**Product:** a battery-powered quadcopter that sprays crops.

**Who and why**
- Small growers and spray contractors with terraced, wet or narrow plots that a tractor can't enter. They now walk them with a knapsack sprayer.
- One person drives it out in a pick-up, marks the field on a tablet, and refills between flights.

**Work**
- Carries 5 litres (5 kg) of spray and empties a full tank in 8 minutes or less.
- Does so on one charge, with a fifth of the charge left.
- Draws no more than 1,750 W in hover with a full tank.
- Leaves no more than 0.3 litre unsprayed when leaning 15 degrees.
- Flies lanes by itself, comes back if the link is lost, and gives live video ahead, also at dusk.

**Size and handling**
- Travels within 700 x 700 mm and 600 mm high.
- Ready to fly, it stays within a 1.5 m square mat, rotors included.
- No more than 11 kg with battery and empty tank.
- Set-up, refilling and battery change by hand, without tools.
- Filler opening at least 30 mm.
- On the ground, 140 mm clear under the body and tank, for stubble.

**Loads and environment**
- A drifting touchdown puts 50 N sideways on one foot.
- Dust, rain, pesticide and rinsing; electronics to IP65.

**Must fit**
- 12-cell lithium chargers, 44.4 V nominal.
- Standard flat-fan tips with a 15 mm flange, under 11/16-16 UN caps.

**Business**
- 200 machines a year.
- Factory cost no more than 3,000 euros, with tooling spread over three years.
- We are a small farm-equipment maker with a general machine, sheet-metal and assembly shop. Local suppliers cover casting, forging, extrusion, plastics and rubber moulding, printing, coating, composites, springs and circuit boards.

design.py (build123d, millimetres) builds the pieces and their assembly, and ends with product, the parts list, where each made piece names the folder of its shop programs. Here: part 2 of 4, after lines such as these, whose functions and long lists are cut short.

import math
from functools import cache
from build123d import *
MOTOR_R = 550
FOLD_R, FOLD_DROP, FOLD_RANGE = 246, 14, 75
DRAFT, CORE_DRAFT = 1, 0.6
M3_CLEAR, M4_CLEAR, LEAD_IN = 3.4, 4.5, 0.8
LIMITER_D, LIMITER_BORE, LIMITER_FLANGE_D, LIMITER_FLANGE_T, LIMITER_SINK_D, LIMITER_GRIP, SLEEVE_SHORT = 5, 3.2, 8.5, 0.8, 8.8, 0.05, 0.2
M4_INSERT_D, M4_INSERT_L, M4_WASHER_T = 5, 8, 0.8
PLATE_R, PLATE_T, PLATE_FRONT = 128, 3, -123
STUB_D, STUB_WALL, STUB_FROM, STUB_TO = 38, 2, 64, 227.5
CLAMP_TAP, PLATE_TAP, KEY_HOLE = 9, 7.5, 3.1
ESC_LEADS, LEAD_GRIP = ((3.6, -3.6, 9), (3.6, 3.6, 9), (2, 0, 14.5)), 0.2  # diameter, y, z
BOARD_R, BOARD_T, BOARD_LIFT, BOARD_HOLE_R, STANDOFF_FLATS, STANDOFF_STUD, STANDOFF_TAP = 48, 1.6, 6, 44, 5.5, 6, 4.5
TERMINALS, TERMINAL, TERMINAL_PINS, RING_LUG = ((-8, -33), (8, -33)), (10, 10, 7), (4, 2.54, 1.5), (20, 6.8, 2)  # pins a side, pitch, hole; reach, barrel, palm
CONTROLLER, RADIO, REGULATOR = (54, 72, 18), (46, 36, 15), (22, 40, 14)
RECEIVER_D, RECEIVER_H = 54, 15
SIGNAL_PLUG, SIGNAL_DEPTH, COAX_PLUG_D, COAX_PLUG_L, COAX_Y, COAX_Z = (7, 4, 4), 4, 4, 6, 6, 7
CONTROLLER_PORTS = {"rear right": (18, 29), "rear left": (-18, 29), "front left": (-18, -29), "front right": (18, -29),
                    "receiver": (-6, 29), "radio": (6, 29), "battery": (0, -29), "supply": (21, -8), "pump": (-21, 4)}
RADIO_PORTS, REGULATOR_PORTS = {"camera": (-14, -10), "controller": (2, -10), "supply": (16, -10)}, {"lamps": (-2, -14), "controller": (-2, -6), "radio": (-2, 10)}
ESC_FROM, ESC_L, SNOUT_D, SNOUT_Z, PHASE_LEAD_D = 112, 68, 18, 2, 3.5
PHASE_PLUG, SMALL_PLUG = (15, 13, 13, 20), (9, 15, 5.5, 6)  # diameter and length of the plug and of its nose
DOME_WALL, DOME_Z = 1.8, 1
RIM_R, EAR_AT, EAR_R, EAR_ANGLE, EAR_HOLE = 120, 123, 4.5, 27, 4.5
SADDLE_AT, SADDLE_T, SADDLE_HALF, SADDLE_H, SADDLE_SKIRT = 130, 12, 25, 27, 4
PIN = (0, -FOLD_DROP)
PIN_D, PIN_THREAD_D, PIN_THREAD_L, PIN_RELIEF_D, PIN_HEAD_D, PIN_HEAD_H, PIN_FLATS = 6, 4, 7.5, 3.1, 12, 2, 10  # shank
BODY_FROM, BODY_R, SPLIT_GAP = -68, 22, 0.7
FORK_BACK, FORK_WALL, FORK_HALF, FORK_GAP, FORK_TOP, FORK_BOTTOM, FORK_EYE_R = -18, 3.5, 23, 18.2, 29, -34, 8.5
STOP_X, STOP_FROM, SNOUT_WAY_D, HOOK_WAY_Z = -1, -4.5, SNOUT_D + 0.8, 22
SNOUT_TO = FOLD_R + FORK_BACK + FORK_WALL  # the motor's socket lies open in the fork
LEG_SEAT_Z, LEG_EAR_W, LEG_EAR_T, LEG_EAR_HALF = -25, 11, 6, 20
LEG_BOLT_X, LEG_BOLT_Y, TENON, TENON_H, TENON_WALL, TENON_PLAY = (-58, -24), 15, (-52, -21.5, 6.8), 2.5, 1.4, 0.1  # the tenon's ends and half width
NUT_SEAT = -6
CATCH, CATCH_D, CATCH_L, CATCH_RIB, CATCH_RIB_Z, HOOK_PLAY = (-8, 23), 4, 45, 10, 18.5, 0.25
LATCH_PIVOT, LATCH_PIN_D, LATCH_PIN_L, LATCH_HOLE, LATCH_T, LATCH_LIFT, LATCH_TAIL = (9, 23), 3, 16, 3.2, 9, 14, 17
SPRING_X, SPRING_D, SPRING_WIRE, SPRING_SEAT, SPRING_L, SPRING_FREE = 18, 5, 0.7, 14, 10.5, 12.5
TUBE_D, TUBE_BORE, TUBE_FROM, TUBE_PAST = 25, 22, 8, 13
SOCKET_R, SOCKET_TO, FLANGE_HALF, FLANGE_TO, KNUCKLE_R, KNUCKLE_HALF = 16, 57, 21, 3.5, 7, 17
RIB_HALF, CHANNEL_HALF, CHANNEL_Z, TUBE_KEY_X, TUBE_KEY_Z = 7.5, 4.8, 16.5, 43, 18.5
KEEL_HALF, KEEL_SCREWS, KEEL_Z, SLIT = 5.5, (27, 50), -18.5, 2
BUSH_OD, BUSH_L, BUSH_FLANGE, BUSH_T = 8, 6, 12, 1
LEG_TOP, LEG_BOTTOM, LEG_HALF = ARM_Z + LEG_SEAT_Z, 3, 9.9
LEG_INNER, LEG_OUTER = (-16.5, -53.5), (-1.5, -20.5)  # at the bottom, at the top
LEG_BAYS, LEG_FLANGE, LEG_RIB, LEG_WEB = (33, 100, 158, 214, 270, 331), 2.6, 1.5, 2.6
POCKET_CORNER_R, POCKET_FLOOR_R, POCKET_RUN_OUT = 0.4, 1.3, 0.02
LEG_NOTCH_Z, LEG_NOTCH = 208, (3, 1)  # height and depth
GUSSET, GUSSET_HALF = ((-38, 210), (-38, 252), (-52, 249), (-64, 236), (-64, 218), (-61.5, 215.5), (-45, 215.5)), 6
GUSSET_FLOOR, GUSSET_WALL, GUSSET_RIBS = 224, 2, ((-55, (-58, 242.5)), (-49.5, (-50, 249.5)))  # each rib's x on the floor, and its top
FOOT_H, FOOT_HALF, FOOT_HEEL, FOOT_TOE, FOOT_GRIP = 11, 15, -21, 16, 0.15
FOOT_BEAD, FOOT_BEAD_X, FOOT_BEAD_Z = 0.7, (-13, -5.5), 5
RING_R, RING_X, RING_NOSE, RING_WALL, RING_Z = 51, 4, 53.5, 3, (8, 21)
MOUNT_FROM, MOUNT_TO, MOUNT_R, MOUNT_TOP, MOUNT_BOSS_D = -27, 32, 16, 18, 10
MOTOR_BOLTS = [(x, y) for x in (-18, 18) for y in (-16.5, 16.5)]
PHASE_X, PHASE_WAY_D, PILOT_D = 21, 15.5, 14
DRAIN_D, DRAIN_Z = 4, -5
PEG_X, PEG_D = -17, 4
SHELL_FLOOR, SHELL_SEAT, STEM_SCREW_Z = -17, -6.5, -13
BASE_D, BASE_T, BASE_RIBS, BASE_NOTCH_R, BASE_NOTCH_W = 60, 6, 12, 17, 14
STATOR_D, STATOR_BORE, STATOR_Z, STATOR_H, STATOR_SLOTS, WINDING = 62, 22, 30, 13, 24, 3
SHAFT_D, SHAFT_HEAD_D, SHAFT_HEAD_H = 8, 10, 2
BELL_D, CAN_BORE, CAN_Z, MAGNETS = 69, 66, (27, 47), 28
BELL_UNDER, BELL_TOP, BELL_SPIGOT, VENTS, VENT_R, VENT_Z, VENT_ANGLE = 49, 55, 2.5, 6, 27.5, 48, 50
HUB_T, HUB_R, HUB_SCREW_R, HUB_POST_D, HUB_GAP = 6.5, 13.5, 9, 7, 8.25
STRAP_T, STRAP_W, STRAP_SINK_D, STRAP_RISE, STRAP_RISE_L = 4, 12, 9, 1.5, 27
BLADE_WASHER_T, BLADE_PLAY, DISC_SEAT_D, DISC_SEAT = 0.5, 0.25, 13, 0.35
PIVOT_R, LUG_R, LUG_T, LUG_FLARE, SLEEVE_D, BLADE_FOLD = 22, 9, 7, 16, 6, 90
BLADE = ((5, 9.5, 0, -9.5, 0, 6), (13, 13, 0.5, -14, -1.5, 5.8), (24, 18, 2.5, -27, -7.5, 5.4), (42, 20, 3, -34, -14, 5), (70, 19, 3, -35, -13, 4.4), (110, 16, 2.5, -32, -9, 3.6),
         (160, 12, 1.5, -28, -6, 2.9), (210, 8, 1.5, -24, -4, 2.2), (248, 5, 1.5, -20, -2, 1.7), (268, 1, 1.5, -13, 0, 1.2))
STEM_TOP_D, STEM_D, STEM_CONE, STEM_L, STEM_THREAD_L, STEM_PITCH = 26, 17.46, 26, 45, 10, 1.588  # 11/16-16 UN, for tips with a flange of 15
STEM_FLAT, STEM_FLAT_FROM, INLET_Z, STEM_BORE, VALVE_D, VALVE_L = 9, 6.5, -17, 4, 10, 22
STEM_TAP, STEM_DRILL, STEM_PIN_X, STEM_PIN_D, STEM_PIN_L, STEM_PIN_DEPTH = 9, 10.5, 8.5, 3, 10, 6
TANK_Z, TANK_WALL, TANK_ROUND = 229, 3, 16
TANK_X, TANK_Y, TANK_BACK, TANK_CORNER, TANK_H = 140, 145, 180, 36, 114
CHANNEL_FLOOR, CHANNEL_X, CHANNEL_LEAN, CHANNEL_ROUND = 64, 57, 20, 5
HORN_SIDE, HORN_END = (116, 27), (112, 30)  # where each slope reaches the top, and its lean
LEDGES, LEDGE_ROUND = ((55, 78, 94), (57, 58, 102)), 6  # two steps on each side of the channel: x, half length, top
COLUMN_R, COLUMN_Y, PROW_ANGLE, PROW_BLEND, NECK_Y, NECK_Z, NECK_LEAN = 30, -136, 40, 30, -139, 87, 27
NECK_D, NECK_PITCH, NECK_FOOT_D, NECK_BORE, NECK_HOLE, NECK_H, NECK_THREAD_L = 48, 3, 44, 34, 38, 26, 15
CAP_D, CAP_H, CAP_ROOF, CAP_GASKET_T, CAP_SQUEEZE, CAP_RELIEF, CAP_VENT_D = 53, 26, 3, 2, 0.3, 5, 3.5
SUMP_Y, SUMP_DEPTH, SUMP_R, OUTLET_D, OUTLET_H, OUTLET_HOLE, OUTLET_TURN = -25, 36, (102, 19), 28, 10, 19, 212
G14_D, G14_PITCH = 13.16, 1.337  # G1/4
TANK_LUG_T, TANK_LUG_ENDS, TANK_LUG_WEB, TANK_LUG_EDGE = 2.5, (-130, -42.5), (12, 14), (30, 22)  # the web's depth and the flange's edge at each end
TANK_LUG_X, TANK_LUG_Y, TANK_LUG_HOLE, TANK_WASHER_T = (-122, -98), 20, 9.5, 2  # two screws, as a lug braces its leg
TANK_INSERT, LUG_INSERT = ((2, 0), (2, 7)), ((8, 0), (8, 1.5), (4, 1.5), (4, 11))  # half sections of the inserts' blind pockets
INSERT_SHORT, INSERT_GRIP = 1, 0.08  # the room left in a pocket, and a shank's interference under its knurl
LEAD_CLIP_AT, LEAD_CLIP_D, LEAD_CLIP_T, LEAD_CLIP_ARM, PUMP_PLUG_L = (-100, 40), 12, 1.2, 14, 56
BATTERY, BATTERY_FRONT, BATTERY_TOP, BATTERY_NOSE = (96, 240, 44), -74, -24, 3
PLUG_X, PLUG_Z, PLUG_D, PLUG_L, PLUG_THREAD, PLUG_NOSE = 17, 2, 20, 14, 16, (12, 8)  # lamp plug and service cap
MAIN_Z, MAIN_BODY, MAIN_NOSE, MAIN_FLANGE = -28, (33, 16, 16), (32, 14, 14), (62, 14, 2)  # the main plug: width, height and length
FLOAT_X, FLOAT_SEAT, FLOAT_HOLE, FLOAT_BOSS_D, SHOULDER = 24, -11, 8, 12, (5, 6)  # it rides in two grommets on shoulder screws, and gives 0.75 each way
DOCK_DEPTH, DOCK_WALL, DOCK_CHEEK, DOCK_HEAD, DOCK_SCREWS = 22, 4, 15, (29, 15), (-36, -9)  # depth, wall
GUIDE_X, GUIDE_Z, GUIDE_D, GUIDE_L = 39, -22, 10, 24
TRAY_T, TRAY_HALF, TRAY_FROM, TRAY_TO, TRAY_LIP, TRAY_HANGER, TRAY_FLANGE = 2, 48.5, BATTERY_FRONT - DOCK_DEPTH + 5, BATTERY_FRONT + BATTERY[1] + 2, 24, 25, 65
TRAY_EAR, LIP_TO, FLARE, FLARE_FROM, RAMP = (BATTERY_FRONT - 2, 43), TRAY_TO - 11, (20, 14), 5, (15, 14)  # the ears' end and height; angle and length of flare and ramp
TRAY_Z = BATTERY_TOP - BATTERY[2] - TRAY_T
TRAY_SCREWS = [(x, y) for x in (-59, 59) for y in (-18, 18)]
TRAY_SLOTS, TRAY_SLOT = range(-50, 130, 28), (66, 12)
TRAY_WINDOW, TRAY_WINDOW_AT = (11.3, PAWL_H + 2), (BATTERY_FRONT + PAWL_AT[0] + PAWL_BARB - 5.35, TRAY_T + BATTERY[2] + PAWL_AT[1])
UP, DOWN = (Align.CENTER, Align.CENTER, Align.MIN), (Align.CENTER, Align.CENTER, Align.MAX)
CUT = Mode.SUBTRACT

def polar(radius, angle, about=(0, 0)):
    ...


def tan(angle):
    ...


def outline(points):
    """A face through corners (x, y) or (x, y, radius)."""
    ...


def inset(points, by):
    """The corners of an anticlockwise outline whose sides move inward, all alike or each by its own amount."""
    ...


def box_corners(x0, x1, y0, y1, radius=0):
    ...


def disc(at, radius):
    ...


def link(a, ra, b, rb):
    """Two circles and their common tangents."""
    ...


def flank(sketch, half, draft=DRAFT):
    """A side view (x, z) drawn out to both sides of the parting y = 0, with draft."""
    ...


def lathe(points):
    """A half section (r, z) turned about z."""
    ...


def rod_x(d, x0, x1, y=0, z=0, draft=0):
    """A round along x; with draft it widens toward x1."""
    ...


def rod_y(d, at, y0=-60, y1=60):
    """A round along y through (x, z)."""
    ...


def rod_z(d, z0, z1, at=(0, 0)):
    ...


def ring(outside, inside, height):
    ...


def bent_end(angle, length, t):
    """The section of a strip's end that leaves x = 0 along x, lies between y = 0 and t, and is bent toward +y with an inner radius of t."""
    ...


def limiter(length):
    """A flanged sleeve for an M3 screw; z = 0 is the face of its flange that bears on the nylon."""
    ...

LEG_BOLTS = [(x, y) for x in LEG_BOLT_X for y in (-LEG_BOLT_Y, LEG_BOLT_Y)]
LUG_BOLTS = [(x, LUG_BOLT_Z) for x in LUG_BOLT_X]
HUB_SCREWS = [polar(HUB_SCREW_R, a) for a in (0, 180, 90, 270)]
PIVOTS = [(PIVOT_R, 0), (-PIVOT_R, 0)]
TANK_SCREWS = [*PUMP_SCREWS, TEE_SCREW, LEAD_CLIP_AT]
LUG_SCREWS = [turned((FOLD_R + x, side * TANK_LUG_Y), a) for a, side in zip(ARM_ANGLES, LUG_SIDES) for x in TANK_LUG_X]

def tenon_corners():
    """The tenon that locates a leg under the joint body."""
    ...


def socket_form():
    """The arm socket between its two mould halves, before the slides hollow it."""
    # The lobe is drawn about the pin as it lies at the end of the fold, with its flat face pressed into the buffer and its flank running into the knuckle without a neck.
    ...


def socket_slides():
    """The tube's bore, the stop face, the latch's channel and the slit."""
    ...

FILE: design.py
def make_arm_socket():
    with BuildPart() as socket:
        add(socket_form())
        for slide in socket_slides().values():
            add(slide, mode=CUT)
        add(rod_x(TUBE_D, TUBE_FROM, SOCKET_TO + 1), mode=CUT)
        add(rod_y(BUSH_OD, PIN), mode=CUT)
        add(rod_y(LATCH_PIN_D, LATCH_PIVOT), mode=CUT)
        for x in KEEL_SCREWS:
            add(rod_y(LIMITER_D, (x, KEEL_Z)), mode=CUT)
        add(rod_z(3, 0, 30, (TUBE_KEY_X, 0)), mode=CUT)
    return socket.part


def make_latch():
    """Hooks over the catch pin; a thumb on its tail lifts the hook. The origin is its pivot.
    The spring holds its heel on the channel's floor, so that the pin meets the ramp under its nose when the arm is raised."""
    hook, throat, spring = CATCH[0] - CATCH_D / 2 - HOOK_PLAY - LATCH_PIVOT[0], CATCH_D / 2, SPRING_X - LATCH_PIVOT[0]
    seat, half, floor = SPRING_SEAT + SPRING_L - LATCH_PIVOT[1], SPRING_D / 2 + 1.2, CHANNEL_Z - LATCH_PIVOT[1]
    tail = floor / math.cos(math.radians(LATCH_LIFT)) + LATCH_TAIL * tan(LATCH_LIFT)  # meets the channel's floor at full lift
    heel = STOP_X + 0.5 - LATCH_PIVOT[0]
    with BuildPart() as latch:
        with BuildSketch():
            add(outline([(hook - 1.2, -2), (hook, -2), (hook, throat, 1.6), (hook + 7, throat, 2), (heel, floor), (heel + 3, floor), (-3, -4, 3), (spring - half, -4), (spring - half, seat, 1.1),
                         (spring + half, seat, 1.1), (spring + half, tail), (LATCH_TAIL, tail), (LATCH_TAIL, 1.8, 1), (0, 6, 10), (hook - 9, 6, 0.8), (hook - 9, 3.5, 0.8)]))
            Circle(LATCH_HOLE / 2, mode=CUT)
        extrude(amount=LATCH_T)
    return latch.part


def make_latch_spring():
    return ring(SPRING_D, SPRING_D - 2 * SPRING_WIRE, SPRING_L)


def make_fold_pin():
    """The nut seats on its shoulder, flush with the fork; a spanner holds it by its flats."""
    grip, r, t, relief = 2 * FORK_HALF + 1, PIN_D / 2 - 0.02, PIN_THREAD_D / 2, PIN_RELIEF_D / 2
    end = grip + PIN_THREAD_L
    with BuildPart() as pin:
        add(lathe([(0, -PIN_HEAD_H), (PIN_HEAD_D / 2, -PIN_HEAD_H), (PIN_HEAD_D / 2, 0), (r, 0), (r, grip - 0.3), (r - 0.3, grip), (relief, grip), (relief, grip + 1.2), (t, grip + 1.2), (t, end - 0.5), (t - 0.5, end), (0, end)]))
        Box(PIN_FLATS, 2 * PIN_HEAD_D, 2 * end, mode=Mode.INTERSECT)
    return pin.part


# ======================================================================== Leg
def on_leg(side, z):
    return side[0] + (side[1] - side[0]) * (z - LEG_BOTTOM) / (LEG_TOP - LEG_BOTTOM), z


def leg_cells():
    """The pockets between the lattice's ribs, each drawn in by the width of the wall along its sides."""
    inner, outer, rib = (lambda z: on_leg(LEG_INNER, z)), (lambda z: on_leg(LEG_OUTER, z)), LEG_RIB / 2
    middle = lambda z: ((inner(z)[0] + outer(z)[0]) / 2, z)
    cells = [([inner(z0), outer(z0), outer(z1), inner(z1)], [rib, LEG_FLANGE, rib, LEG_FLANGE]) for z0, z1 in ((LEG_BOTTOM + 1, FOOT_H + 1), (FOOT_H + 1, LEG_BAYS[0]))]
    for z0, z4 in zip(LEG_BAYS, LEG_BAYS[1:]):
        z1, z2, z3 = (z0 + (z4 - z0) * k / 4 for k in (1, 2, 3))
        left, right = (lambda z: (inner(z)[0] + LEG_FLANGE - rib, z)), (lambda z: (outer(z)[0] - LEG_FLANGE + rib, z))
        cells += [(corners, rib) for corners in (
            [left(z0), right(z0), middle(z1)], [left(z0), middle(z1), left(z2)], [right(z0), right(z2), middle(z1)], [left(z2), middle(z1), middle(z3)],
            [right(z2), middle(z3), middle(z1)], [left(z2), middle(z3), left(z4)], [right(z2), right(z4), middle(z3)], [left(z4), middle(z3), right(z4)])]
    return [inset(corners, walls) for corners, walls in cells]


def gusset_cells():
    """The pockets between the gusset's ribs."""
    (a, top_a), (b, top_b), wall, rib = *GUSSET_RIBS, GUSSET_WALL, LEG_RIB / 2
    return [inset([(GUSSET[3][0], GUSSET_FLOOR), (a, GUSSET_FLOOR), top_a, GUSSET[3]], [rib, rib, wall, wall]),
            inset([(a, GUSSET_FLOOR), (b, GUSSET_FLOOR), top_b, top_a], [rib, rib, wall + 1, rib]),
            inset([(b, GUSSET_FLOOR), (GUSSET[-1][0], GUSSET_FLOOR), GUSSET[-1], on_leg(LEG_INNER, GUSSET[0][1] + 1), on_leg(LEG_INNER, top_b[1] + 1), top_b], [rib, 1.2, wall, 0.2, wall, rib])]


def leg_pocket(cell):
    """The pocket of one cell, with its mouth on z = 0; a fillet runs from the web out into its walls."""
    with BuildPart(mode=Mode.PRIVATE) as walls:
        extrude(outline(cell), LEG_HALF, taper=CORE_DRAFT)
        fillet(walls.edges().filter_by_position(Axis.Z, 1, LEG_HALF - 1), POCKET_CORNER_R)
    with BuildPart(mode=Mode.PRIVATE) as pocket:
        extrude(outline(inset(cell, -POCKET_RUN_OUT)), LEG_HALF - LEG_WEB / 2, taper=CORE_DRAFT)
        fillet(pocket.faces().sort_by(Axis.Z)[-1].edges(), POCKET_FLOOR_R)
        add(walls.part, mode=Mode.INTERSECT)
    return pocket.part


@cache
def leg_form():
    """The leg between its two mould halves, before the slide forms its top."""
    top = LEG_TOP + TENON_H + 1
    corners = [on_leg(LEG_INNER, LEG_BOTTOM), on_leg(LEG_OUTER, LEG_BOTTOM), on_leg(LEG_OUTER, top), on_leg(LEG_INNER, top)]
    notch, (height, depth) = on_leg(LEG_OUTER, LEG_NOTCH_Z)[0], LEG_NOTCH
    (a, b), w, lean = LEG_BOLT_X, LEG_EAR_W / 2, LEG_EAR_HALF * tan(DRAFT)
    half = [(a - w + lean, LEG_EAR_HALF, 2), (a + w - lean, LEG_EAR_HALF, 2), (a + w, LEG_HALF, 3), (b - w, LEG_HALF, 3), (b - w + lean, LEG_EAR_HALF, 2), (b + w - lean, LEG_EAR_HALF, 2)]
    with BuildPart(mode=Mode.PRIVATE) as head:
        extrude(Plane.XY.offset(LEG_TOP - LEG_EAR_T - 1) * outline([(a - w, 0), *half, (b + w, 0), *[(x, -y, r) for x, y, r in half[::-1]]]), LEG_EAR_T + 1.5)
        add(flank(outline(box_corners(a - 2 * w, b + 2 * w, LEG_TOP - LEG_EAR_T - (LEG_BOLT_Y - 2) * tan(CORE_DRAFT), top)), LEG_EAR_HALF + 1, CORE_DRAFT), mode=Mode.INTERSECT)
    with BuildPart(mode=Mode.PRIVATE) as leg:
        add(flank(outline(corners), LEG_HALF, CORE_DRAFT))
        chamfer([edge for face in leg.faces().filter_by(Axis.Y) for edge in face.edges()], LEAD_IN)  # leads into the foot
        add(flank(outline([(notch - depth, LEG_NOTCH_Z - 0.5), (notch + 1, LEG_NOTCH_Z - height / 2 - 1), (notch + 1, LEG_NOTCH_Z + height / 2 + 1), (notch - depth, LEG_NOTCH_Z + 0.5)]), LEG_HALF + 1, -CORE_DRAFT), mode=CUT)
        add(flank(outline(GUSSET), GUSSET_HALF))
        add(head.part)
        pockets = [Plane.XZ.offset(-LEG_HALF) * leg_pocket(cell) for cell in (*leg_cells(), *gusset_cells())]
        add(pockets, mode=CUT)
        mirror(pockets, Plane.XZ, mode=CUT)
        for at in LUG_BOLTS:
            add(rod_y(M4_INSERT_D, at), mode=CUT)
    return leg.part


@cache
def leg_slide():
    """The flat top of the leg's head, its hollow tenon and its bolt holes."""
    seat, floor = Plane.XY.offset(LEG_TOP), LEG_BAYS[-1] + LEG_RIB / 2 + LEG_WEB
    with BuildPart(mode=Mode.PRIVATE) as tenon:
        extrude(seat * outline(tenon_corners()), TENON_H, taper=CORE_DRAFT)
        chamfer(tenon.faces().sort_by(Axis.Z)[-1].edges(), 0.5)
    with BuildPart(mode=Mode.PRIVATE) as slide:
        extrude(seat * outline(box_corners(LEG_BOLT_X[0] - LEG_EAR_W, LEG_BOLT_X[1] + LEG_EAR_W, -LEG_EAR_HALF - 3, LEG_EAR_HALF + 3)), 40)
        add(tenon.part, mode=CUT)
        extrude(seat.offset(TENON_H) * outline(inset(tenon_corners(), TENON_WALL)), floor - LEG_TOP - TENON_H, taper=CORE_DRAFT)
        for at in LEG_BOLTS:
            add(rod_z(M4_CLEAR, LEG_TOP - LEG_EAR_T - 1, LEG_TOP, at))
    return slide.part


def make_leg():
    """Its head is bolted up against the joint body by four ears; the gusset's holes take the tank lug's inserts from either side."""
    with BuildPart() as leg:
        add(leg_form())
        add(leg_slide(), mode=CUT)
    return leg.part


def foot_socket():
    x0, x1, x2 = LEG_INNER[0], LEG_OUTER[0], on_leg(LEG_INNER, FOOT_H + 1)[0]
    with BuildPart(mode=Mode.PRIVATE) as socket:
        extrude(Plane.XZ * outline([(x0 + FOOT_GRIP, LEG_BOTTOM), (x1 - FOOT_GRIP, LEG_BOTTOM), (x1 - FOOT_GRIP, FOOT_H + 1), (x2 + FOOT_GRIP, FOOT_H + 1)]), LEG_HALF - FOOT_GRIP, both=True)
        for side in (-1, 1):  # beads that snap into the leg's lowest pocket
            bead = [(LEG_HALF, FOOT_BEAD_Z), (LEG_HALF - FOOT_BEAD, FOOT_BEAD_Z), (LEG_HALF - FOOT_BEAD, FOOT_BEAD_Z + 0.6), (LEG_HALF, FOOT_BEAD_Z + 3)]
            extrude(Plane.YZ.offset(FOOT_BEAD_X[0]) * outline([(side * y, z) for y, z in bead]), FOOT_BEAD_X[1] - FOOT_BEAD_X[0], mode=CUT)
    return socket.part


def make_foot():
    half = ((FOOT_HEEL, FOOT_HALF - 4, 3), (FOOT_HEEL + 6, FOOT_HALF - 1, 3), (0, FOOT_HALF + 1.5, 20), (FOOT_TOE + 3, FOOT_HALF - 2, 0.8), (2, 5, 4))
    with BuildPart() as foot:
        extrude(outline([*half, *[(x, -y, r) for x, y, r in half[::-1]]]), FOOT_H)
        extrude(Plane.XZ * outline([(FOOT_HEEL - 5, 0), (FOOT_TOE + 3, 0), (FOOT_TOE + 3, 0.8), (3, FOOT_H - 1, 14), (FOOT_HEEL - 5, FOOT_H - 1)]), 30, both=True, mode=Mode.INTERSECT)
        add(foot_socket(), mode=CUT)
    return foot.part


# ======================================================================== Motor mount
def guard_ring(shrink=0):
    """The guard's outline: a ring with a flat nose, whose back runs straight to the tube's socket."""
    corner = polar(RING_R, 110, (RING_X, 0))
    with BuildSketch(mode=Mode.PRIVATE) as guard:
        with Locations((RING_X, 0)):
            Circle(RING_R - shrink)
        x = corner[0] + (60 - corner[1]) * (corner[0] - MOUNT_FROM) / (corner[1] - 19)
        add(outline(inset([(MOUNT_FROM, -19), (x, -60), (RING_NOSE, -60), (RING_NOSE, 60), (x, 60), (MOUNT_FROM, 19)], shrink)), mode=Mode.INTERSECT)
    return guard.sketch


def guard_web():
    """The ring's spokes, as seen from below."""
    with BuildSketch(mode=Mode.PRIVATE) as web:
        for x, y in MOTOR_BOLTS[2:]:
            with Locations(Location((x, y), math.copysign(50, y))):
                Rectangle(50, RING_WALL, align=(Align.MIN, Align.CENTER))
        add(outline(box_corners(MOUNT_TO - 2, 70, -RING_WALL / 2, RING_WALL / 2)))
        add(guard_ring(1), mode=Mode.INTERSECT)
    return web.sketch


@cache
def mount_form():
    rise = MOUNT_TOP - SPLIT_GAP
    with BuildPart(mode=Mode.PRIVATE) as mount:
        add(rod_x(2 * MOUNT_R, MOUNT_FROM, MOUNT_TO + 1))
        extrude(Plane.XY.offset(SPLIT_GAP) * outline(box_corners(MOUNT_FROM + 0.5, MOUNT_TO, -20, 20)), rise, taper=DRAFT, mode=Mode.INTERSECT)
        extrude(Plane.XY.offset(SPLIT_GAP) * outline(box_corners(MOUNT_FROM - 0.2, MOUNT_FROM + 3.5, -20, 20, 1)), rise - 0.5, taper=DRAFT)
        for at in MOTOR_BOLTS:
            extrude(Plane.XY.offset(SPLIT_GAP) * disc(at, MOUNT_BOSS_D / 2), rise, taper=DRAFT)
        extrude(Plane.XY.offset(11) * disc((0, 0), 10), MOUNT_TOP - 11, taper=DRAFT)
        with BuildPart(mode=Mode.PRIVATE) as guard:
            extrude(Plane.XY.offset(RING_Z[0]) * guard_ring(), RING_Z[1] - RING_Z[0], taper=DRAFT)
            extrude(Plane.XY.offset(RING_Z[0]) * guard_ring(RING_WALL), RING_Z[1], taper=-DRAFT, mode=CUT)
            extrude(Plane.XY.offset(MOUNT_TOP - 0.5) * disc((0, 0), BASE_D / 2 + 2), 5, mode=CUT)
        add(guard.part)
        extrude(Plane.XY.offset(RING_Z[0]) * guard_web(), 8, taper=DRAFT)
    return mount.part


def tube_bed():
    """The room for the tube's end and, beyond it, for the motor's leads."""
    with BuildPart(mode=Mode.PRIVATE) as bed:
        add(rod_x(TUBE_D, MOUNT_FROM - 3, TUBE_PAST))
        with Locations(Location((TUBE_PAST, 0, 0), (0, 90, 0))):
            add(lathe([(0, -1), (TUBE_D / 2 - 1, -1), (TUBE_D / 2 - 1, MOUNT_TO - TUBE_PAST - 3.5), (0, MOUNT_TO - TUBE_PAST - 3)]))
    return bed.part


def make_motor_mount():
    with BuildPart() as mount:
        add(mount_form())
        add(tube_bed(), mode=CUT)
        Hole(PILOT_D / 2)
        add(rod_z(PEG_D, TUBE_BORE / 2, TUBE_D / 2 + 1, (PEG_X, 0)))  # keys the tube
        with Locations((PHASE_X, 0)):
            Hole(PHASE_WAY_D / 2)
        for at in MOTOR_BOLTS:
            extrude(disc(at, LIMITER_D / 2 + 0.15), MOUNT_TOP, taper=-CORE_DRAFT, mode=CUT)
    return mount.part


def shell_well():
    """Cores out the shell's floor beyond the tube, and drains it"""
    with BuildPart(mode=Mode.PRIVATE) as well:
        extrude(Plane.XY.offset(SHELL_FLOOR + 3) * outline(box_corners(TUBE_PAST + 2.5, MOUNT_TO - 4.5, -5.5, 5.5, 1.5)), -SHELL_FLOOR - 3, taper=-DRAFT)
        add(rod_z(DRAIN_D, SHELL_FLOOR, 0, (PHASE_X, 0)))
    return well.part


@cache
def shell_form():
    """The mount shell as it is moulded."""
    half = ((MOUNT_R, -SPLIT_GAP), (MOUNT_R - 1, -8, 6), (6.5, SHELL_FLOOR, 3))
    with BuildPart(mode=Mode.PRIVATE) as shell:
        extrude(Plane.YZ.offset(MOUNT_FROM) * outline([*half, *[(-p[0], *p[1:]) for p in half[::-1]]]), MOUNT_TO - MOUNT_FROM + 2)
        extrude(Plane.XZ * outline([(MOUNT_FROM, 0), (MOUNT_FROM + 0.5, SHELL_FLOOR - 1), (MOUNT_TO, SHELL_FLOOR - 1, 4), (MOUNT_TO + 1, 0)]), 30, both=True, mode=Mode.INTERSECT)
        for at in MOTOR_BOLTS:
            extrude(Plane.XY.offset(-SPLIT_GAP) * disc(at, MOUNT_BOSS_D / 2), SHELL_SEAT + SPLIT_GAP, taper=DRAFT)
            add(rod_z(LIMITER_D, -20, 0, at), mode=CUT)
            extrude(Plane.XY.offset(SHELL_SEAT) * disc(at, LIMITER_SINK_D / 2), -12, taper=-DRAFT, mode=CUT)
        add(tube_bed(), mode=CUT)
        add(shell_well(), mode=CUT)
        add(lathe([(0, -20), (M4_CLEAR / 2, -20), (M4_CLEAR / 2, STEM_SCREW_Z - 2.23), (4.6, STEM_SCREW_Z + 0.12), (4.6, 0), (0, 0)]), mode=CUT)
        add(rod_z(STEM_PIN_D + 0.2, -20, 0, (STEM_PIN_X, 0)), mode=CUT)
    return shell.part


def make_mount_shell():
    with BuildPart() as shell:
        add(shell_form())
        add(rod_x(DRAIN_D, TUBE_PAST, MOUNT_TO + 2, z=DRAIN_Z), mode=CUT)
    return shell.part


def make_motor_sleeve():
    """Dowels shell and mount together, and ends further from the motor's base than the clamp can close."""
    return limiter(MOUNT_TOP - SHELL_SEAT - 2 * SPLIT_GAP - SLEEVE_SHORT)


# ======================================================================== Propeller
def make_prop_hub():
    with BuildPart() as hub:
        with BuildSketch():
            for at in PIVOTS:
                add(link((0, 0), HUB_R, at, LUG_R))
        extrude(amount=HUB_T)
        for at in HUB_SCREWS[:2]:
            add(rod_z(HUB_POST_D, HUB_T, HUB_T + HUB_GAP, at))
        Hole(SHAFT_HEAD_D / 2)
        with Locations(*HUB_SCREWS):
            Hole(M3_CLEAR / 2)
        with Locations(*[(*at, HUB_T) for at in PIVOTS]):
            CounterBoreHole(4 / 2, DISC_SEAT_D / 2, DISC_SEAT)
    return hub.part


def make_prop_strap():
    with BuildPart() as strap:
        with BuildSketch() as face:
            Rectangle(2 * PIVOT_R, STRAP_W)
            with Locations(*PIVOTS):
                Circle(LUG_R)
            fillet([v for v in face.vertices() if abs(abs(v.Y) - STRAP_W / 2) < 0.01], 4)
        extrude(amount=STRAP_T)
        with Locations((0, 0, STRAP_T)):
            Box(STRAP_RISE_L, STRAP_W, STRAP_RISE, align=UP)
        with Locations(*HUB_SCREWS[:2]):
            Hole(M3_CLEAR / 2)
        with Locations(*[(*at, STRAP_T) for at in PIVOTS]):
            CounterSinkHole(M4_CLEAR / 2, STRAP_SINK_D / 2, counter_sink_angle=90)
    return strap.part


def make_blade_sleeve():
    return ring(SLEEVE_D - 0.05, 4.1, HUB_GAP + DISC_SEAT)


@cache
def make_blade_ccw():
    """Its root flares so that it meets the hub's post when it has folded square."""
    sections = []
    for x, y0, z0, y1, z1, thick in BLADE:
        nose, chord = Vector(x, y0, z0), Vector(0, y1 - y0, z1 - z0)
        up, camber = Vector(0, chord.Z, -chord.Y).normalized(), 0.035 * chord.length * min((x - BLADE[0][0]) / 30, 1)
        side = lambda way: [nose + chord * s + up * (4 * camber * s * (1 - s) + way * thick / 2 * t) for s, t in ((0.05, 0.55), (0.3, 1), (0.6, 0.8), (0.85, 0.42), (1, 0.12))]
        points = [*side(1)[::-1], nose, *side(-1)]
        sections.append(Face(Wire([Edge.make_spline(points, parameters=list(range(len(points)))), Edge.make_line(points[-1], points[0])])))
    root = polar(LUG_R, 90 + LUG_FLARE)
    shoulder = polar(7, LUG_FLARE, root)
    with BuildPart() as blade:
        loft(sections)
        with BuildSketch():
            Circle(LUG_R)
            add(outline([(root[0], -root[1]), (shoulder[0], -shoulder[1]), (LUG_R + 1, -5, 3), (LUG_R + 1, 5, 3), shoulder, root]))
        extrude(amount=LUG_T / 2, both=True)
        Hole(SLEEVE_D / 2 + 0.02)
    return blade.part


def make_blade_cw():
    return mirror(make_blade_ccw(), Plane.XZ)


# ======================================================================== Tank and nozzles
NECK_AT = Location((0, NECK_Y, NECK_Z), (NECK_LEAN, 0, 0))


def tank_cores():
    """The block that, grown by the corner radius, makes the tank's belly, its prow and its two shoulders."""
    r, longer = TANK_ROUND, TANK_BACK - TANK_Y
    half = ((TANK_X - TANK_CORNER, -TANK_Y), (TANK_X, TANK_CORNER - TANK_Y), (TANK_X, TANK_Y - TANK_CORNER), (TANK_X - TANK_CORNER - longer, TANK_BACK))
    nose, front = COLUMN_R - r - 1, r - TANK_Y
    apex = COLUMN_Y - nose / math.cos(math.radians(PROW_ANGLE))
    cheek = (front - apex) / tan(PROW_ANGLE)
    plan = outline([*inset([*half, *[(-x, y) for x, y in half[::-1]]], r), (-cheek, front, PROW_BLEND + r), (0, apex, nose), (cheek, front, PROW_BLEND + r)])
    with BuildPart(mode=Mode.PRIVATE) as core:
        extrude(Plane.XY.offset(r) * plan, TANK_H - 2 * r, taper=2)
        channel = [(-CHANNEL_X, CHANNEL_FLOOR, CHANNEL_ROUND), (CHANNEL_X, CHANNEL_FLOOR, CHANNEL_ROUND), (CHANNEL_X + 80 * tan(CHANNEL_LEAN), CHANNEL_FLOOR + 80), (-CHANNEL_X - 80 * tan(CHANNEL_LEAN), CHANNEL_FLOOR + 80)]
        extrude(Plane.XZ * outline(inset(channel, -r)), TANK_BACK, both=True, mode=CUT)
        for plane, (reach, lean) in ((Plane.XZ, HORN_SIDE), (Plane.XZ.rotated((0, 0, 180)), HORN_SIDE), (Plane.YZ.rotated((0, 0, 180)), HORN_END), (Plane.YZ, (HORN_END[0] + longer, HORN_END[1]))):
            top, low = reach - r / math.cos(math.radians(lean)), CHANNEL_FLOOR - r + 1
            extrude(plane * outline([(top, TANK_H), (top + (TANK_H - low) * tan(lean), low), (2 * TANK_BACK, low), (2 * TANK_BACK, TANK_H)]), TANK_BACK, both=True, mode=CUT)
    return core.part


def insert_bed(half, wall):
    """A blind pocket, or with the wall the boss that the melt builds over the mould's pin."""
    # The rotational mould carries no inserts, so they are melted into these pockets afterwards
    corners = [(r + wall, z + wall, 0.95 * wall * (k % 2)) for k, (r, z) in enumerate(half)]
    return lathe([(0, -1), (corners[0][0], -1), *corners[1:], (0, corners[-1][1])])


def tank_ledge(x, half, top, wall):
    """A step on the channel's right slope, or with the wall the room in it."""
    with BuildPart(mode=Mode.PRIVATE) as ledge:
        extrude(Plane.XY.offset(CHANNEL_FLOOR - 10) * outline(inset(box_corners(x, x + 35, -half, half, LEDGE_ROUND + 3), wall)), top - wall - CHANNEL_FLOOR + 10, taper=2)
        fillet(ledge.faces().sort_by(Axis.Z)[-1].edges(), LEDGE_ROUND - wall)
    return ledge.part

@cache
def tank_form(wall):
    """The tank's outside, or with its wall the room inside."""
    r = COLUMN_R - wall
    with BuildPart(mode=Mode.PRIVATE) as column:
        with Locations((0, COLUMN_Y, 0)):
            add(lathe([(0, wall + 1), (r - 0.3, wall + 1, 11 - wall), (r, TANK_ROUND), (r - 1.5, NECK_Z + 25), (0, NECK_Z + 25)]))
        split(bisect_by=Plane(NECK_AT).offset(-wall), keep=Keep.BOTTOM)
        fillet(column.faces().filter_by(GeomType.PLANE).sort_by(Axis.Z)[-1].edges(), 5.5 - wall)
    slope = (SUMP_R[0] - SUMP_R[1]) / SUMP_DEPTH
    with BuildPart(mode=Mode.PRIVATE) as form:
        add(offset(tank_cores(), TANK_ROUND - wall, kind=Kind.ARC, mode=Mode.PRIVATE))
        add(column.part)
        if wall:  # the melt rounds the inner edge where the column meets the channel's floor
            with Locations((0, COLUMN_Y + 1.3, CHANNEL_FLOOR - wall)):
                add(lathe([(0, -5), (r - 4, -5), (r + 0.1, -0.2), (r - 3.5, 4), (0, 4)]))
        for ledge in LEDGES:
            with PolarLocations(0, 2):
                add(tank_ledge(*ledge, wall))
        with Locations((0, SUMP_Y, 0)):  # the floor is a funnel, steeper than the craft leans
            add(lathe(inset([(0, -SUMP_DEPTH), (SUMP_R[1], -SUMP_DEPTH, 7), (SUMP_R[0] + 4 * slope, 4), (0, 4)], [wall, wall, 0, 0])))
        for half, places in ((TANK_INSERT, TANK_SCREWS), (LUG_INSERT, LUG_SCREWS)):
            with Locations(*places):
                add(insert_bed(half, wall), mode=CUT)
    return form.part


def make_tank():
    """Holds 5 litres with air under the channel's floor, through which the shoulders breathe to the neck."""
    with BuildPart() as tank:
        add(tank_form(0))
        add(tank_form(TANK_WALL), mode=CUT)
        with Locations(NECK_AT):
            Cylinder(NECK_HOLE / 2, 4 * TANK_WALL, mode=CUT)
        with Locations((0, SUMP_Y, -SUMP_DEPTH)):
            Cylinder(OUTLET_HOLE / 2, 4 * TANK_WALL, mode=CUT)
    return tank.part


def make_filler_neck():
    """Spin-welded into the tank; M48 x 3 for the cap."""
    # A piece of its own, as a mould of two halves can't release a leaning threaded neck
    r, foot, spigot, start = NECK_D / 2, NECK_FOOT_D / 2, NECK_HOLE / 2 - 0.1, NECK_H - NECK_THREAD_L
    return lathe([(NECK_BORE / 2, -TANK_WALL), (spigot, -TANK_WALL), (spigot, 0), (foot, 0), (foot, start), (r, start), (r, NECK_H - 2), (r - 2, NECK_H), (NECK_BORE / 2, NECK_H)])


def make_filler_cap():
    """z = 0 is the underside of its roof."""
    skirt = CAP_H - CAP_ROOF
    with BuildPart() as cap:
        add(lathe([(0, CAP_ROOF), (CAP_D / 2, CAP_ROOF, 3), (CAP_D / 2 + 0.5, 2.5 - skirt), (CAP_D / 2 + 2.4, 2.5 - skirt, 1), (CAP_D / 2 + 2.5, -skirt), (0, -skirt)]))
        for count, start, reach, width, drop in ((4, 0, 3.4, 2.8, 3), (4, 30, 1.6, 2, 5), (4, 60, 1.6, 2, 5)):
            with BuildSketch(Plane.XY.offset(-skirt)):
                with PolarLocations(CAP_D / 2 + reach / 2 - 1, count, start):
                    RectangleRounded(reach + 3, width + 0.8, 0.9)
            extrude(amount=CAP_H - drop, taper=DRAFT)
        add(rod_z(NECK_D, -CAP_H, 0), mode=CUT)
        add(rod_z(NECK_D + 0.4, -CAP_RELIEF, 0), mode=CUT)  # the thread's relief holds the gasket
        Hole(CAP_VENT_D / 2)
    return cap.part


def make_cap_gasket():
    return ring(NECK_D + 1, NECK_BORE - 2, CAP_GASKET_T)


def make_outlet_boss():
    """Spin-welded under the sump, where its spigot centres it; G1/4 for the elbow."""
    with BuildPart() as boss:
        Cylinder(OUTLET_D / 2, OUTLET_H, align=UP)
        Cylinder(OUTLET_HOLE / 2 - 0.1, OUTLET_H + TANK_WALL, align=UP)
        Hole(G14_D / 2)
    return boss.part


def make_lug_insert():
    """Knurled, and melted into the tank; the lug is screwed against its flange, and so clamps no plastic."""
    (flange, seat), r, end = LUG_INSERT[1], LUG_INSERT[-1][0] + INSERT_GRIP / 2, LUG_INSERT[-1][1] - INSERT_SHORT
    with BuildPart() as insert:
        add(lathe([(0, 0), (flange, 0), (flange, seat), (r, seat), (r, end - 0.5), (r - 0.5, end), (0, end)]))
        Hole(5 / 2)
    return insert.part


def tank_lug_web():
    """The lug's upright web, up to where its bend begins."""
    (start, end), (shallow, deep), bend, step = TANK_LUG_ENDS, TANK_LUG_WEB, -2 * TANK_LUG_T, GUSSET[3][0]
    return outline([(start, bend), (start, -shallow, 2), (step - 12, -shallow, 30), (step, -deep, 30), (end, -deep, 2), (end, bend)])


def tank_lug_flange():
    """The lug's level flange, from where its bend ends. The wide holes take up the tank's shrinkage, 2.25 each way."""
    (start, end), (wide, narrow), bend = TANK_LUG_ENDS, TANK_LUG_EDGE, GUSSET_HALF + 2 * TANK_LUG_T
    with BuildSketch(mode=Mode.PRIVATE) as flange:
        add(outline([(start, bend), (end, bend), (end, narrow, 3), (TANK_LUG_X[1] + 15, wide, 30), (start, wide, 6)]))
        with Locations(*[(x, TANK_LUG_Y) for x in TANK_LUG_X]):
            Circle(TANK_LUG_HOLE / 2, mode=CUT)
    return flange.sketch


def make_tank_lug():
    """An angle of full section from the tank's two screws to the two on a leg's gusset; x and y are as on the leg, and z = 0 is the tank's underside."""
    t, (start, end), y = TANK_LUG_T, TANK_LUG_ENDS, GUSSET_HALF
    with BuildPart() as lug:
        extrude(Plane.XZ.offset(-y) * tank_lug_web(), -t)
        extrude(tank_lug_flange(), -t)
        extrude(Plane.YZ.offset(start) * outline([(y, -2.5 * t), (y + t, -2.5 * t), (y + t, -t, t), (y + 2.5 * t, -t), (y + 2.5 * t, 0), (y, 0, 2 * t)]), end - start)
        for x, z in LUG_BOLTS:
            add(rod_y(M4_CLEAR, (x, z - TANK_Z)), mode=CUT)
    return lug.part


def make_mirrored_tank_lug():
    return mirror(make_tank_lug(), Plane.XZ)


def make_nozzle_stem():
    """M4 and a pin to the mount's shell, M6 for the hose fitting, 11/16-16 UN for the nozzle cap."""
    r, start = STEM_D / 2, STEM_THREAD_L - STEM_L
    with BuildPart() as stem:
        add(lathe([(0, 0), (STEM_TOP_D / 2, 0), (STEM_TOP_D / 2, -4), (r, -STEM_CONE), (r, start + 3), (r - 1.1, start + 3), (r - 1.1, start), (r, start), (r, 1 - STEM_L), (r - 1, -STEM_L), (0, -STEM_L)]))
        extrude(Plane.YZ.offset(-STEM_FLAT) * outline(box_corners(-20, 20, -STEM_L, -STEM_FLAT_FROM)), -10, mode=CUT)
        add(rod_z(4, -STEM_TAP, 0), mode=CUT)
        add(rod_z(3.3, -STEM_DRILL, 0), mode=CUT)
        add(rod_z(STEM_PIN_D, -STEM_PIN_DEPTH, 0, (STEM_PIN_X, 0)), mode=CUT)
        add(rod_z(VALVE_D, -STEM_L, VALVE_L - STEM_L), mode=CUT)
        add(rod_z(STEM_BORE, -STEM_L, INLET_Z), mode=CUT)
        add(rod_x(6, -20, -1.5, z=INLET_Z), mode=CUT)
        add(rod_x(5, -20, 0.5, z=INLET_Z), mode=CUT)
    return stem.part


# ======================================================================== Battery bay
def make_battery_tray():
    """z = 0 is its underside. The battery enters from behind, over a ramp and between flared lips, and its catches snap into the windows."""
    t, top = TRAY_T, -PLATE_T - TRAY_Z
    half = ((TRAY_HALF + t, 0, 2 * t), (TRAY_HALF + t, top - t, t), (TRAY_FLANGE, top - t), (TRAY_FLANGE, top), (TRAY_HALF, top, 2 * t), (TRAY_HALF, t, t))
    with BuildPart() as tray:
        extrude(Plane.XZ.offset(-TRAY_FROM) * outline([*half, *[(-p[0], *p[1:]) for p in half[::-1]]]), TRAY_FROM - LIP_TO)
        for y0, y1, z in ((TRAY_FROM, *TRAY_EAR), (TRAY_EAR[0], -TRAY_HANGER, TRAY_LIP), (TRAY_HANGER, LIP_TO, TRAY_LIP)):
            extrude(Plane.XY.offset(z) * outline(box_corners(-80, 80, y0, y1)), top, mode=CUT)
        for side in (-1, 1):
            flare = [(side * (TRAY_HALF + across), LIP_TO + t + along, r) for along, across, r in bent_end(*FLARE, t)]
            extrude(Plane.XY.offset(FLARE_FROM) * outline(flare), TRAY_LIP - FLARE_FROM)
        extrude(outline(box_corners(t - TRAY_HALF, TRAY_HALF - t, LIP_TO, TRAY_TO)), t)
        extrude(Plane.YZ * outline([(TRAY_TO + along, t - across, r) for along, across, r in bent_end(*RAMP, t)]), TRAY_HALF - t, both=True)
        with BuildSketch(Plane.YZ):
            with Locations(TRAY_WINDOW_AT):
                Rectangle(*TRAY_WINDOW)
        extrude(amount=TRAY_FLANGE, both=True, mode=CUT)
        for z in DOCK_SCREWS:
            add(rod_x(M3_CLEAR, -TRAY_FLANGE, TRAY_FLANGE, BATTERY_FRONT - DOCK_DEPTH / 2, BATTERY_TOP + z - TRAY_Z), mode=CUT)
        with BuildSketch():
            with Locations(*[(0, y) for y in TRAY_SLOTS]):
                SlotOverall(*TRAY_SLOT)
        extrude(amount=t, mode=CUT)
        with Locations(*TRAY_SCREWS):
            Hole(M3_CLEAR / 2)
    return tray.part


def make_battery_dock():
    """Stops the battery, and carries the floating main plug on two bosses; two guide pins take the battery's nose before the plug does. y = 0 and z = 0 are the battery's front and top."""
    half = ((TRAY_HALF, -BATTERY[2], 4), (TRAY_HALF, 0, 4), (DOCK_HEAD[0], 0), (*DOCK_HEAD, 8))
    with BuildPart() as dock:
        extrude(Plane.XZ * outline([*half, *[(-p[0], *p[1:]) for p in half[::-1]]]), DOCK_DEPTH)
        extrude(Plane.XZ * outline(box_corners(DOCK_CHEEK - TRAY_HALF, TRAY_HALF - DOCK_CHEEK, DOCK_WALL - BATTERY[2], 2 * DOCK_HEAD[1], 3)), DOCK_DEPTH - DOCK_WALL, mode=CUT)
        for side in (-1, 1):
            with Locations(Location((side * GUIDE_X, 0, GUIDE_Z), (-90, 0, 0))):
                add(lathe([(0, 0), (GUIDE_D / 2, 0), (GUIDE_D / 2, GUIDE_L - 5), (GUIDE_D / 2 - 2.5, GUIDE_L), (0, GUIDE_L)]))
            add(rod_y(PLUG_THREAD + 0.3, (side * PLUG_X, PLUG_Z)), mode=CUT)
            add(rod_y(FLOAT_BOSS_D, (side * FLOAT_X, MAIN_Z), DOCK_WALL - DOCK_DEPTH, FLOAT_SEAT))
            add(rod_y(M4_INSERT_D, (side * FLOAT_X, MAIN_Z), FLOAT_SEAT - M4_INSERT_L - INSERT_SHORT, FLOAT_SEAT), mode=CUT)
            for z in DOCK_SCREWS:
                add(rod_x(2.3, *sorted((side * TRAY_HALF, side * (TRAY_HALF - DOCK_CHEEK - 1))), -DOCK_DEPTH / 2, z), mode=CUT)
    return dock.part


# ======================================================================== Standard parts
@cache
def screw(kind, d, length):
    with BuildPart() as part:
        tip = [(0, -length), (0.38 * d, -length), (d / 2, 0.12 * d - length)]
        if kind == "ISO4762":
            r, top = {3: 5.5, 4: 7}[d] / 2, d
            add(lathe([*tip, (d / 2, 0), (r, 0), (r, top - 0.3), (r - 0.3, top), (0, top)]))
        elif kind == "ISO7380":
            r, top = 0.95 * d, 0.55 * d
            add(lathe([*tip, (d / 2, 0), (r, 0), (r, 0.15 * top), (0.62 * d, top, 0.6 * d), (0, top)]))
        elif kind == "ISO10642":
            r, top = 1.12 * d, 0
            add(lathe([*tip, (d / 2, d / 2 - r), (r, 0), (0, 0)]))
        else:
            r, top = 0.95 * d, 0.83 * d
            add(lathe([(0, -length), (0.1 * d, -length), (d / 2, 0.8 * d - length), (d / 2, 0), (r, 0), (r, top, 0.45 * d), (0, top)]))
        with BuildSketch(Plane.XY.offset(top)):
            if kind == "TAPPING":
                Rectangle(d, d / 4)
                Rectangle(d / 4, d)
            else:
                RegularPolygon(d * (0.4 if kind == "ISO4762" else 0.32), 6, major_radius=False)
        extrude(amount=-0.4 * d, mode=CUT)
    return part.part


@cache
def locknut(d):
    flats, body, height = {3: (5.5, 2.4, 4), 4: (7, 3.2, 5)}[d]
    with BuildPart() as nut:
        with BuildSketch():
            RegularPolygon(flats / 2, 6, major_radius=False)
        extrude(amount=body)
        add(lathe([(0, body), (0.47 * flats, body), (0.47 * flats, height, 0.6), (0, height)]))
        Hole(d / 2)
    return nut.part


def spring_pin(d, length):
    """ISO 8752, as it sits in its hole."""
    with BuildPart() as pin:
        add(lathe([(0.3 * d, 0), (0.4 * d, 0), (d / 2, 0.2 * d), (d / 2, length - 0.2 * d), (0.4 * d, length), (0.3 * d, length)]))
        extrude(outline(box_corners(0, d, -0.06 * d, 0.06 * d)), length, mode=CUT)
    return pin.part


def make_disc_spring():
    """DIN 2093 C 12.5, 0.8 high when free; drawn pressed to its working height."""
    high = DISC_SEAT + BLADE_PLAY
    return lathe([(6.25, 0), (6.25, 0.35), (3.1, high), (3.1, high - 0.35)])


def make_tank_insert():
    """Its knurl is left out"""
    r, depth = TANK_INSERT[-1]
    with BuildPart() as insert:
        Cylinder(r, depth - INSERT_SHORT, align=DOWN)
        Hole(3 / 2)
    return insert.part


def make_m4_insert():
    """Its knurl is left out"""
    with BuildPart() as insert:
        Cylinder(M4_INSERT_D / 2, M4_INSERT_L, align=DOWN)
        Hole(4 / 2)
    return insert.part


def make_shoulder_screw():
    """M4; its shoulder seats on z = 0."""
    r, length = SHOULDER[0] / 2, SHOULDER[1]
    with BuildPart() as part:
        add(lathe([(0, -8), (1.6, -8), (2, -7.6), (2, -2), (1.5, -2), (1.5, 0), (r, 0), (r, length), (4.5, length), (4.5, length + 3.6), (4.1, length + 4), (0, length + 4)]))
        with BuildSketch(Plane.XY.offset(length + 4)):
            RegularPolygon(2.5 / 2, 6, major_radius=False)
        extrude(amount=-2, mode=CUT)
    return part.part


def make_cap_nut():
    """A headed press-in insert; its knurl is left out"""
    r, head, length = LIMITER_D / 2, LIMITER_FLANGE_D / 2, -SPLIT_GAP - NUT_SEAT
    return lathe([(1.5, -LIMITER_FLANGE_T), (head, -LIMITER_FLANGE_T), (head, 0), (r, 0), (r, length - 0.3), (r - 0.3, length), (1.5, length)])


def make_board_spacer():
    with BuildPart() as spacer:
        Cylinder(0.59 * STANDOFF_FLATS, BOARD_LIFT, align=UP)
        chamfer(spacer.edges().filter_by(GeomType.CIRCLE), 0.08 * STANDOFF_FLATS)
        with BuildSketch():
            RegularPolygon(STANDOFF_FLATS / 2, 6, major_radius=False, rotation=30)
        extrude(amount=BOARD_LIFT, mode=Mode.INTERSECT)
        add(rod_z(3, BOARD_LIFT - STANDOFF_TAP, BOARD_LIFT), mode=CUT)
        add(lathe([(0, -STANDOFF_STUD), (1.2, -STANDOFF_STUD), (1.5, 0.3 - STANDOFF_STUD), (1.5, -0.75), (1.175, -0.75), (1.175, 0), (0, 0)]))
    return spacer.part


def make_dome_spacer():
    """A shoulder bush, pressed into an ear from below."""
    return lathe([(1.6, 0), (3, 0), (3, DOME_Z), (EAR_HOLE / 2, DOME_Z), (EAR_HOLE / 2, DOME_Z + DOME_WALL), (1.6, DOME_Z + DOME_WALL)])


def make_bush():
    return lathe([(PIN_D / 2 + 0.02, BUSH_T - BUSH_L), (BUSH_OD / 2 - 0.3, BUSH_T - BUSH_L), (BUSH_OD / 2, BUSH_T - BUSH_L + 0.5), (BUSH_OD / 2, 0), (BUSH_FLANGE / 2, 0), (BUSH_FLANGE / 2, BUSH_T), (PIN_D / 2 + 0.02, BUSH_T)])


def grommet(hole, bore, outside, flange, panel, leads=()):
    """The panel stands on z = 0. With leads it has a skin below, pierced tight for each."""
    r, lip = hole / 2, outside / 2
    with BuildPart() as part:
        add(lathe([(bore / 2, -flange), (lip, -flange, 0.4 * flange), (lip, 0), (r, 0), (r, panel), (lip, panel), (lip, panel + flange, 0.4 * flange), (bore / 2, panel + flange)]))
        if leads:
            add(rod_z(bore, -flange, 0.8 - flange))
        for d, x, y in leads:  # the slit through which it is laid round them is left out
            add(rod_z(d - LEAD_GRIP, -flange, 0, (x, y)), mode=CUT)
    return part.part


def make_lead_clip():
    """The plug lies along y over the origin; the screw is at +x."""
    t, r = LEAD_CLIP_T, LEAD_CLIP_D / 2
    with BuildPart() as clip:
        add(rod_y(2 * (r + t), (0, r + t), -5, 5))
        extrude(outline([(0, -5), (LEAD_CLIP_ARM + 5, -5, 4), (LEAD_CLIP_ARM + 5, 5, 4), (0, 5)]), 2 * t)
        add(rod_y(2 * r, (0, r + t)), mode=CUT)
        with Locations((LEAD_CLIP_ARM, 0)):
            Hole(4.4 / 2)
    return clip.part


def hexagon(flats, height, bore):
    with BuildPart(mode=Mode.PRIVATE) as part:
        with BuildSketch():
            RegularPolygon(flats / 2, 6, major_radius=False)
        extrude(amount=height)
        Hole(bore / 2)
    return part.part


def case(size, radius=3):
    with BuildPart(mode=Mode.PRIVATE) as part:
        with BuildSketch():
            RectangleRounded(size[0], size[1], radius)
        extrude(amount=size[2])
        chamfer(part.faces().sort_by(Axis.Z)[-1].edges(), min(radius / 3, size[2] / 4))
    return part.part


# ======================================================================== Bought units
def make_arm_tube():
    with BuildPart() as tube:
        add(rod_x(TUBE_D, TUBE_FROM, MOTOR_R - FOLD_R + TUBE_PAST))
        chamfer(tube.edges().filter_by(GeomType.CIRCLE), 0.5)
        add(rod_x(TUBE_BORE, 0, MOTOR_R), mode=CUT)
        add(rod_z(KEY_HOLE, 0, TUBE_D, (TUBE_KEY_X, 0)), mode=CUT)
        add(rod_z(PEG_D + 0.1, 0, TUBE_D, (MOTOR_R - FOLD_R + PEG_X, 0)), mode=CUT)
    return tube.part


def make_motor_base():
    """With the bearings inside, which are left out"""
    r, foot, top, pilot = STATOR_BORE / 2, MOUNT_TOP + BASE_T, STATOR_Z + STATOR_H + WINDING, PILOT_D / 2 - 0.1
    with BuildPart() as base:
        add(lathe([(0, MOUNT_TOP - 2), (pilot - 0.5, MOUNT_TOP - 2), (pilot, MOUNT_TOP - 1.5), (pilot, MOUNT_TOP), (BASE_D / 2, MOUNT_TOP), (BASE_D / 2, foot), (r + 2, foot), (r + 2, STATOR_Z), (r, STATOR_Z), (r, top),
                   (SHAFT_D / 2 + 0.02, top), (SHAFT_D / 2 + 0.02, MOUNT_TOP), (0, MOUNT_TOP)]))
        with BuildSketch():
            with PolarLocations(BASE_NOTCH_R + 15, 4):
                RectangleRounded(30, BASE_NOTCH_W, 3.5)
        extrude(amount=STATOR_Z, mode=CUT)
        with BuildSketch(Plane.XY.offset(MOUNT_TOP + 2)):
            with PolarLocations(BASE_D / 2 + 1, BASE_RIBS):
                RectangleRounded(6, 11, 2)
        extrude(amount=BASE_T, mode=CUT)
        with Locations(*MOTOR_BOLTS):
            Hole(3 / 2)
    return base.part


def bell_vent():
    with BuildSketch(mode=Mode.PRIVATE) as vent:
        Circle(BELL_D / 2 + 4)
        Circle(VENT_R, mode=CUT)
        Polygon((0, 0), polar(80, -VENT_ANGLE / 2), polar(80, VENT_ANGLE / 2), align=None, mode=Mode.INTERSECT)
        fillet(vent.vertices(), 2.2)
    return vent.sketch


def make_motor_bell():
    r, spigot, seat = BELL_D / 2, CAN_BORE / 2, CAN_Z[1]
    with BuildPart() as bell:
        add(lathe([(SHAFT_D / 2, BELL_UNDER), (spigot - 2, BELL_UNDER), (spigot - 2, seat - BELL_SPIGOT), (spigot, seat - BELL_SPIGOT), (spigot, seat), (r, seat),
                   (r, BELL_UNDER + 1), (r - 3.5, BELL_TOP - 2), (22, BELL_TOP), (SHAFT_D / 2, BELL_TOP)]))
        with BuildSketch(Plane.XY.offset(VENT_Z)):
            with PolarLocations(0, VENTS):
                add(bell_vent())
        extrude(amount=10, mode=CUT)
        with Locations(*HUB_SCREWS):
            Hole(3 / 2)
    return bell.part


def make_motor_shaft():
    """Its head is the pilot for the propeller's hub."""
    r, head, top = SHAFT_D / 2, SHAFT_HEAD_D / 2 - 0.02, BELL_TOP + SHAFT_HEAD_H
    return lathe([(0, MOUNT_TOP + 0.1), (r, MOUNT_TOP + 0.1), (r, BELL_TOP), (head, BELL_TOP), (head, top - 0.5), (head - 0.5, top), (0, top)])


def make_stator():
    with BuildPart() as stator:
        with BuildSketch(Plane.XY.offset(STATOR_Z)):
            Circle(17)
            with PolarLocations(0, STATOR_SLOTS):
                Polygon((16, -1.2), (29, -1.2), (29.5, -3), (30.8, -3), (STATOR_D / 2, 0), (30.8, 3), (29.5, 3), (29, 1.2), (16, 1.2), align=None)
            Circle(STATOR_BORE / 2, mode=CUT)
        extrude(amount=STATOR_H)
    return stator.part


def make_windings():
    with BuildPart() as windings:
        add(lathe(box_corners(17.1, 28.8, STATOR_Z - WINDING, STATOR_Z + STATOR_H + WINDING, 2)))
        with BuildSketch(Plane.XY.offset(STATOR_Z)):
            with PolarLocations(23, STATOR_SLOTS):
                Rectangle(14, 2.4)
        extrude(amount=STATOR_H, mode=CUT)
    return windings.part


def make_magnet_ring():
    with BuildPart() as can:
        add(rod_z(BELL_D, *CAN_Z))
        add(rod_z(CAN_BORE, *CAN_Z), mode=CUT)
        with BuildSketch(Plane.XY.offset(STATOR_Z)):
            with PolarLocations(STATOR_D / 2 + 1.4, MAGNETS):
                Rectangle(2, 5.5)
        extrude(amount=STATOR_H + 1)
    return can.part


def make_esc():
    """Potted in a round heat sink that fills the stub. Its inner face carries the supply and signal leads; a snout carries the motor's socket out through the fork's wall."""
    end = SNOUT_TO - ESC_FROM
    with BuildPart() as esc:
        add(rod_x(STUB_D - 2 * STUB_WALL - 0.2, 0, ESC_L))
        add(rod_x(SNOUT_D, ESC_L, end, z=SNOUT_Z))
        chamfer([*esc.edges().filter_by(GeomType.CIRCLE).group_by(SortBy.RADIUS)[-1], esc.edges().sort_by(Axis.X)[-1]], LEAD_IN)
        add(rod_x(PHASE_PLUG[2], end - PHASE_PLUG[3], end, z=SNOUT_Z), mode=CUT)
        add(rod_z(3, 9, 20, (SADDLE_AT - ESC_FROM, 0)), mode=CUT)
    return esc.part


def round_plug(d, length, nose_d, nose_l):
    """A sealed plug whose shoulder lies on z = 0; the key in its nose is left out"""
    return lathe([(0, -nose_l), (nose_d / 2 - 0.6, -nose_l), (nose_d / 2, 0.6 - nose_l), (nose_d / 2, 0), (d / 2, 0), (d / 2, length, 0.12 * d), (0, length)])


def plug_pair(length, width, height):
    """A board socket with its keyed plug in it; its pins stand at x = 0."""
    with BuildPart(mode=Mode.PRIVATE) as pair:
        extrude(Plane.YZ.offset(-2) * outline([(-width / 2, 0), (width / 2 - 2, 0), (width / 2, 2), (width / 2, height - 2), (width / 2 - 2, height), (-width / 2, height)]), length + 2)
        extrude(Plane.XY.offset(height - 0.5) * outline(box_corners(7.5, 8.5, -width, width)), 1, mode=CUT)
    return pair.part


def make_main_terminal():
    with BuildPart() as terminal:
        add(case(TERMINAL, 0.6))
        Hole(5 / 2)
    return terminal.part


def make_ring_lug():
    """Its lead leaves along x."""
    reach, barrel, palm = RING_LUG
    with BuildPart() as lug:
        extrude(link((0, 0), TERMINAL[0] / 2, (reach - 10, 0), barrel / 2 - 1), palm)
        add(rod_x(barrel, reach - 12, reach, z=barrel / 2))
        Hole(5.3 / 2)
    return lug.part


def make_signal_plug():
    """Keyed by a cut corner; z = 0 is its socket's mouth."""
    (x, y), key = (SIGNAL_PLUG[0] / 2, SIGNAL_PLUG[1] / 2), 1.2
    with BuildPart(mode=Mode.PRIVATE) as plug:
        extrude(Plane.XY.offset(-SIGNAL_DEPTH) * outline([(-x, -y), (x, -y), (x, y - key), (x - key, y), (-x, y)]), SIGNAL_DEPTH + SIGNAL_PLUG[2])
    return plug.part


def make_coax_plug():
    return round_plug(COAX_PLUG_D, COAX_PLUG_L, 2.4, 3)


COAX_PORTS = [Location((side * RADIO[0] / 2, COAX_Y, COAX_Z), (0, side * 90, 0)) for side in (-1, 1)]
RECEIVER_PORT = Location((0, RECEIVER_D / 2 - 0.5, 5), (-90, 0, 0))


def socketed(size, ports, radius=3):
    """A case with signal sockets in its top."""
    with BuildPart(mode=Mode.PRIVATE) as unit:
        add(case(size, radius))
        with Locations(*[(*at, size[2]) for at in ports.values()]):
            add(make_signal_plug(), mode=CUT)
    return unit.part


def make_flight_controller():
    with BuildPart() as unit:
        add(socketed(CONTROLLER, CONTROLLER_PORTS, 5))
        with BuildSketch(Plane.XY.offset(CONTROLLER[2])):
            with GridLocations(6, 0, 6, 1):
                SlotOverall(40, 2, rotation=90)
        extrude(amount=-0.8, mode=CUT)
    return unit.part


def make_radio():
    with BuildPart() as radio:
        add(socketed(RADIO, RADIO_PORTS))
        with Locations(*COAX_PORTS):
            add(make_coax_plug(), mode=CUT)
    return radio.part


def make_receiver():
    with BuildPart() as receiver:
        add(lathe([(0, 0), (RECEIVER_D / 2, 0), (RECEIVER_D / 2, RECEIVER_H, 6), (0, RECEIVER_H)]))
        with Locations(RECEIVER_PORT):
            add(make_signal_plug(), mode=CUT)
    return receiver.part
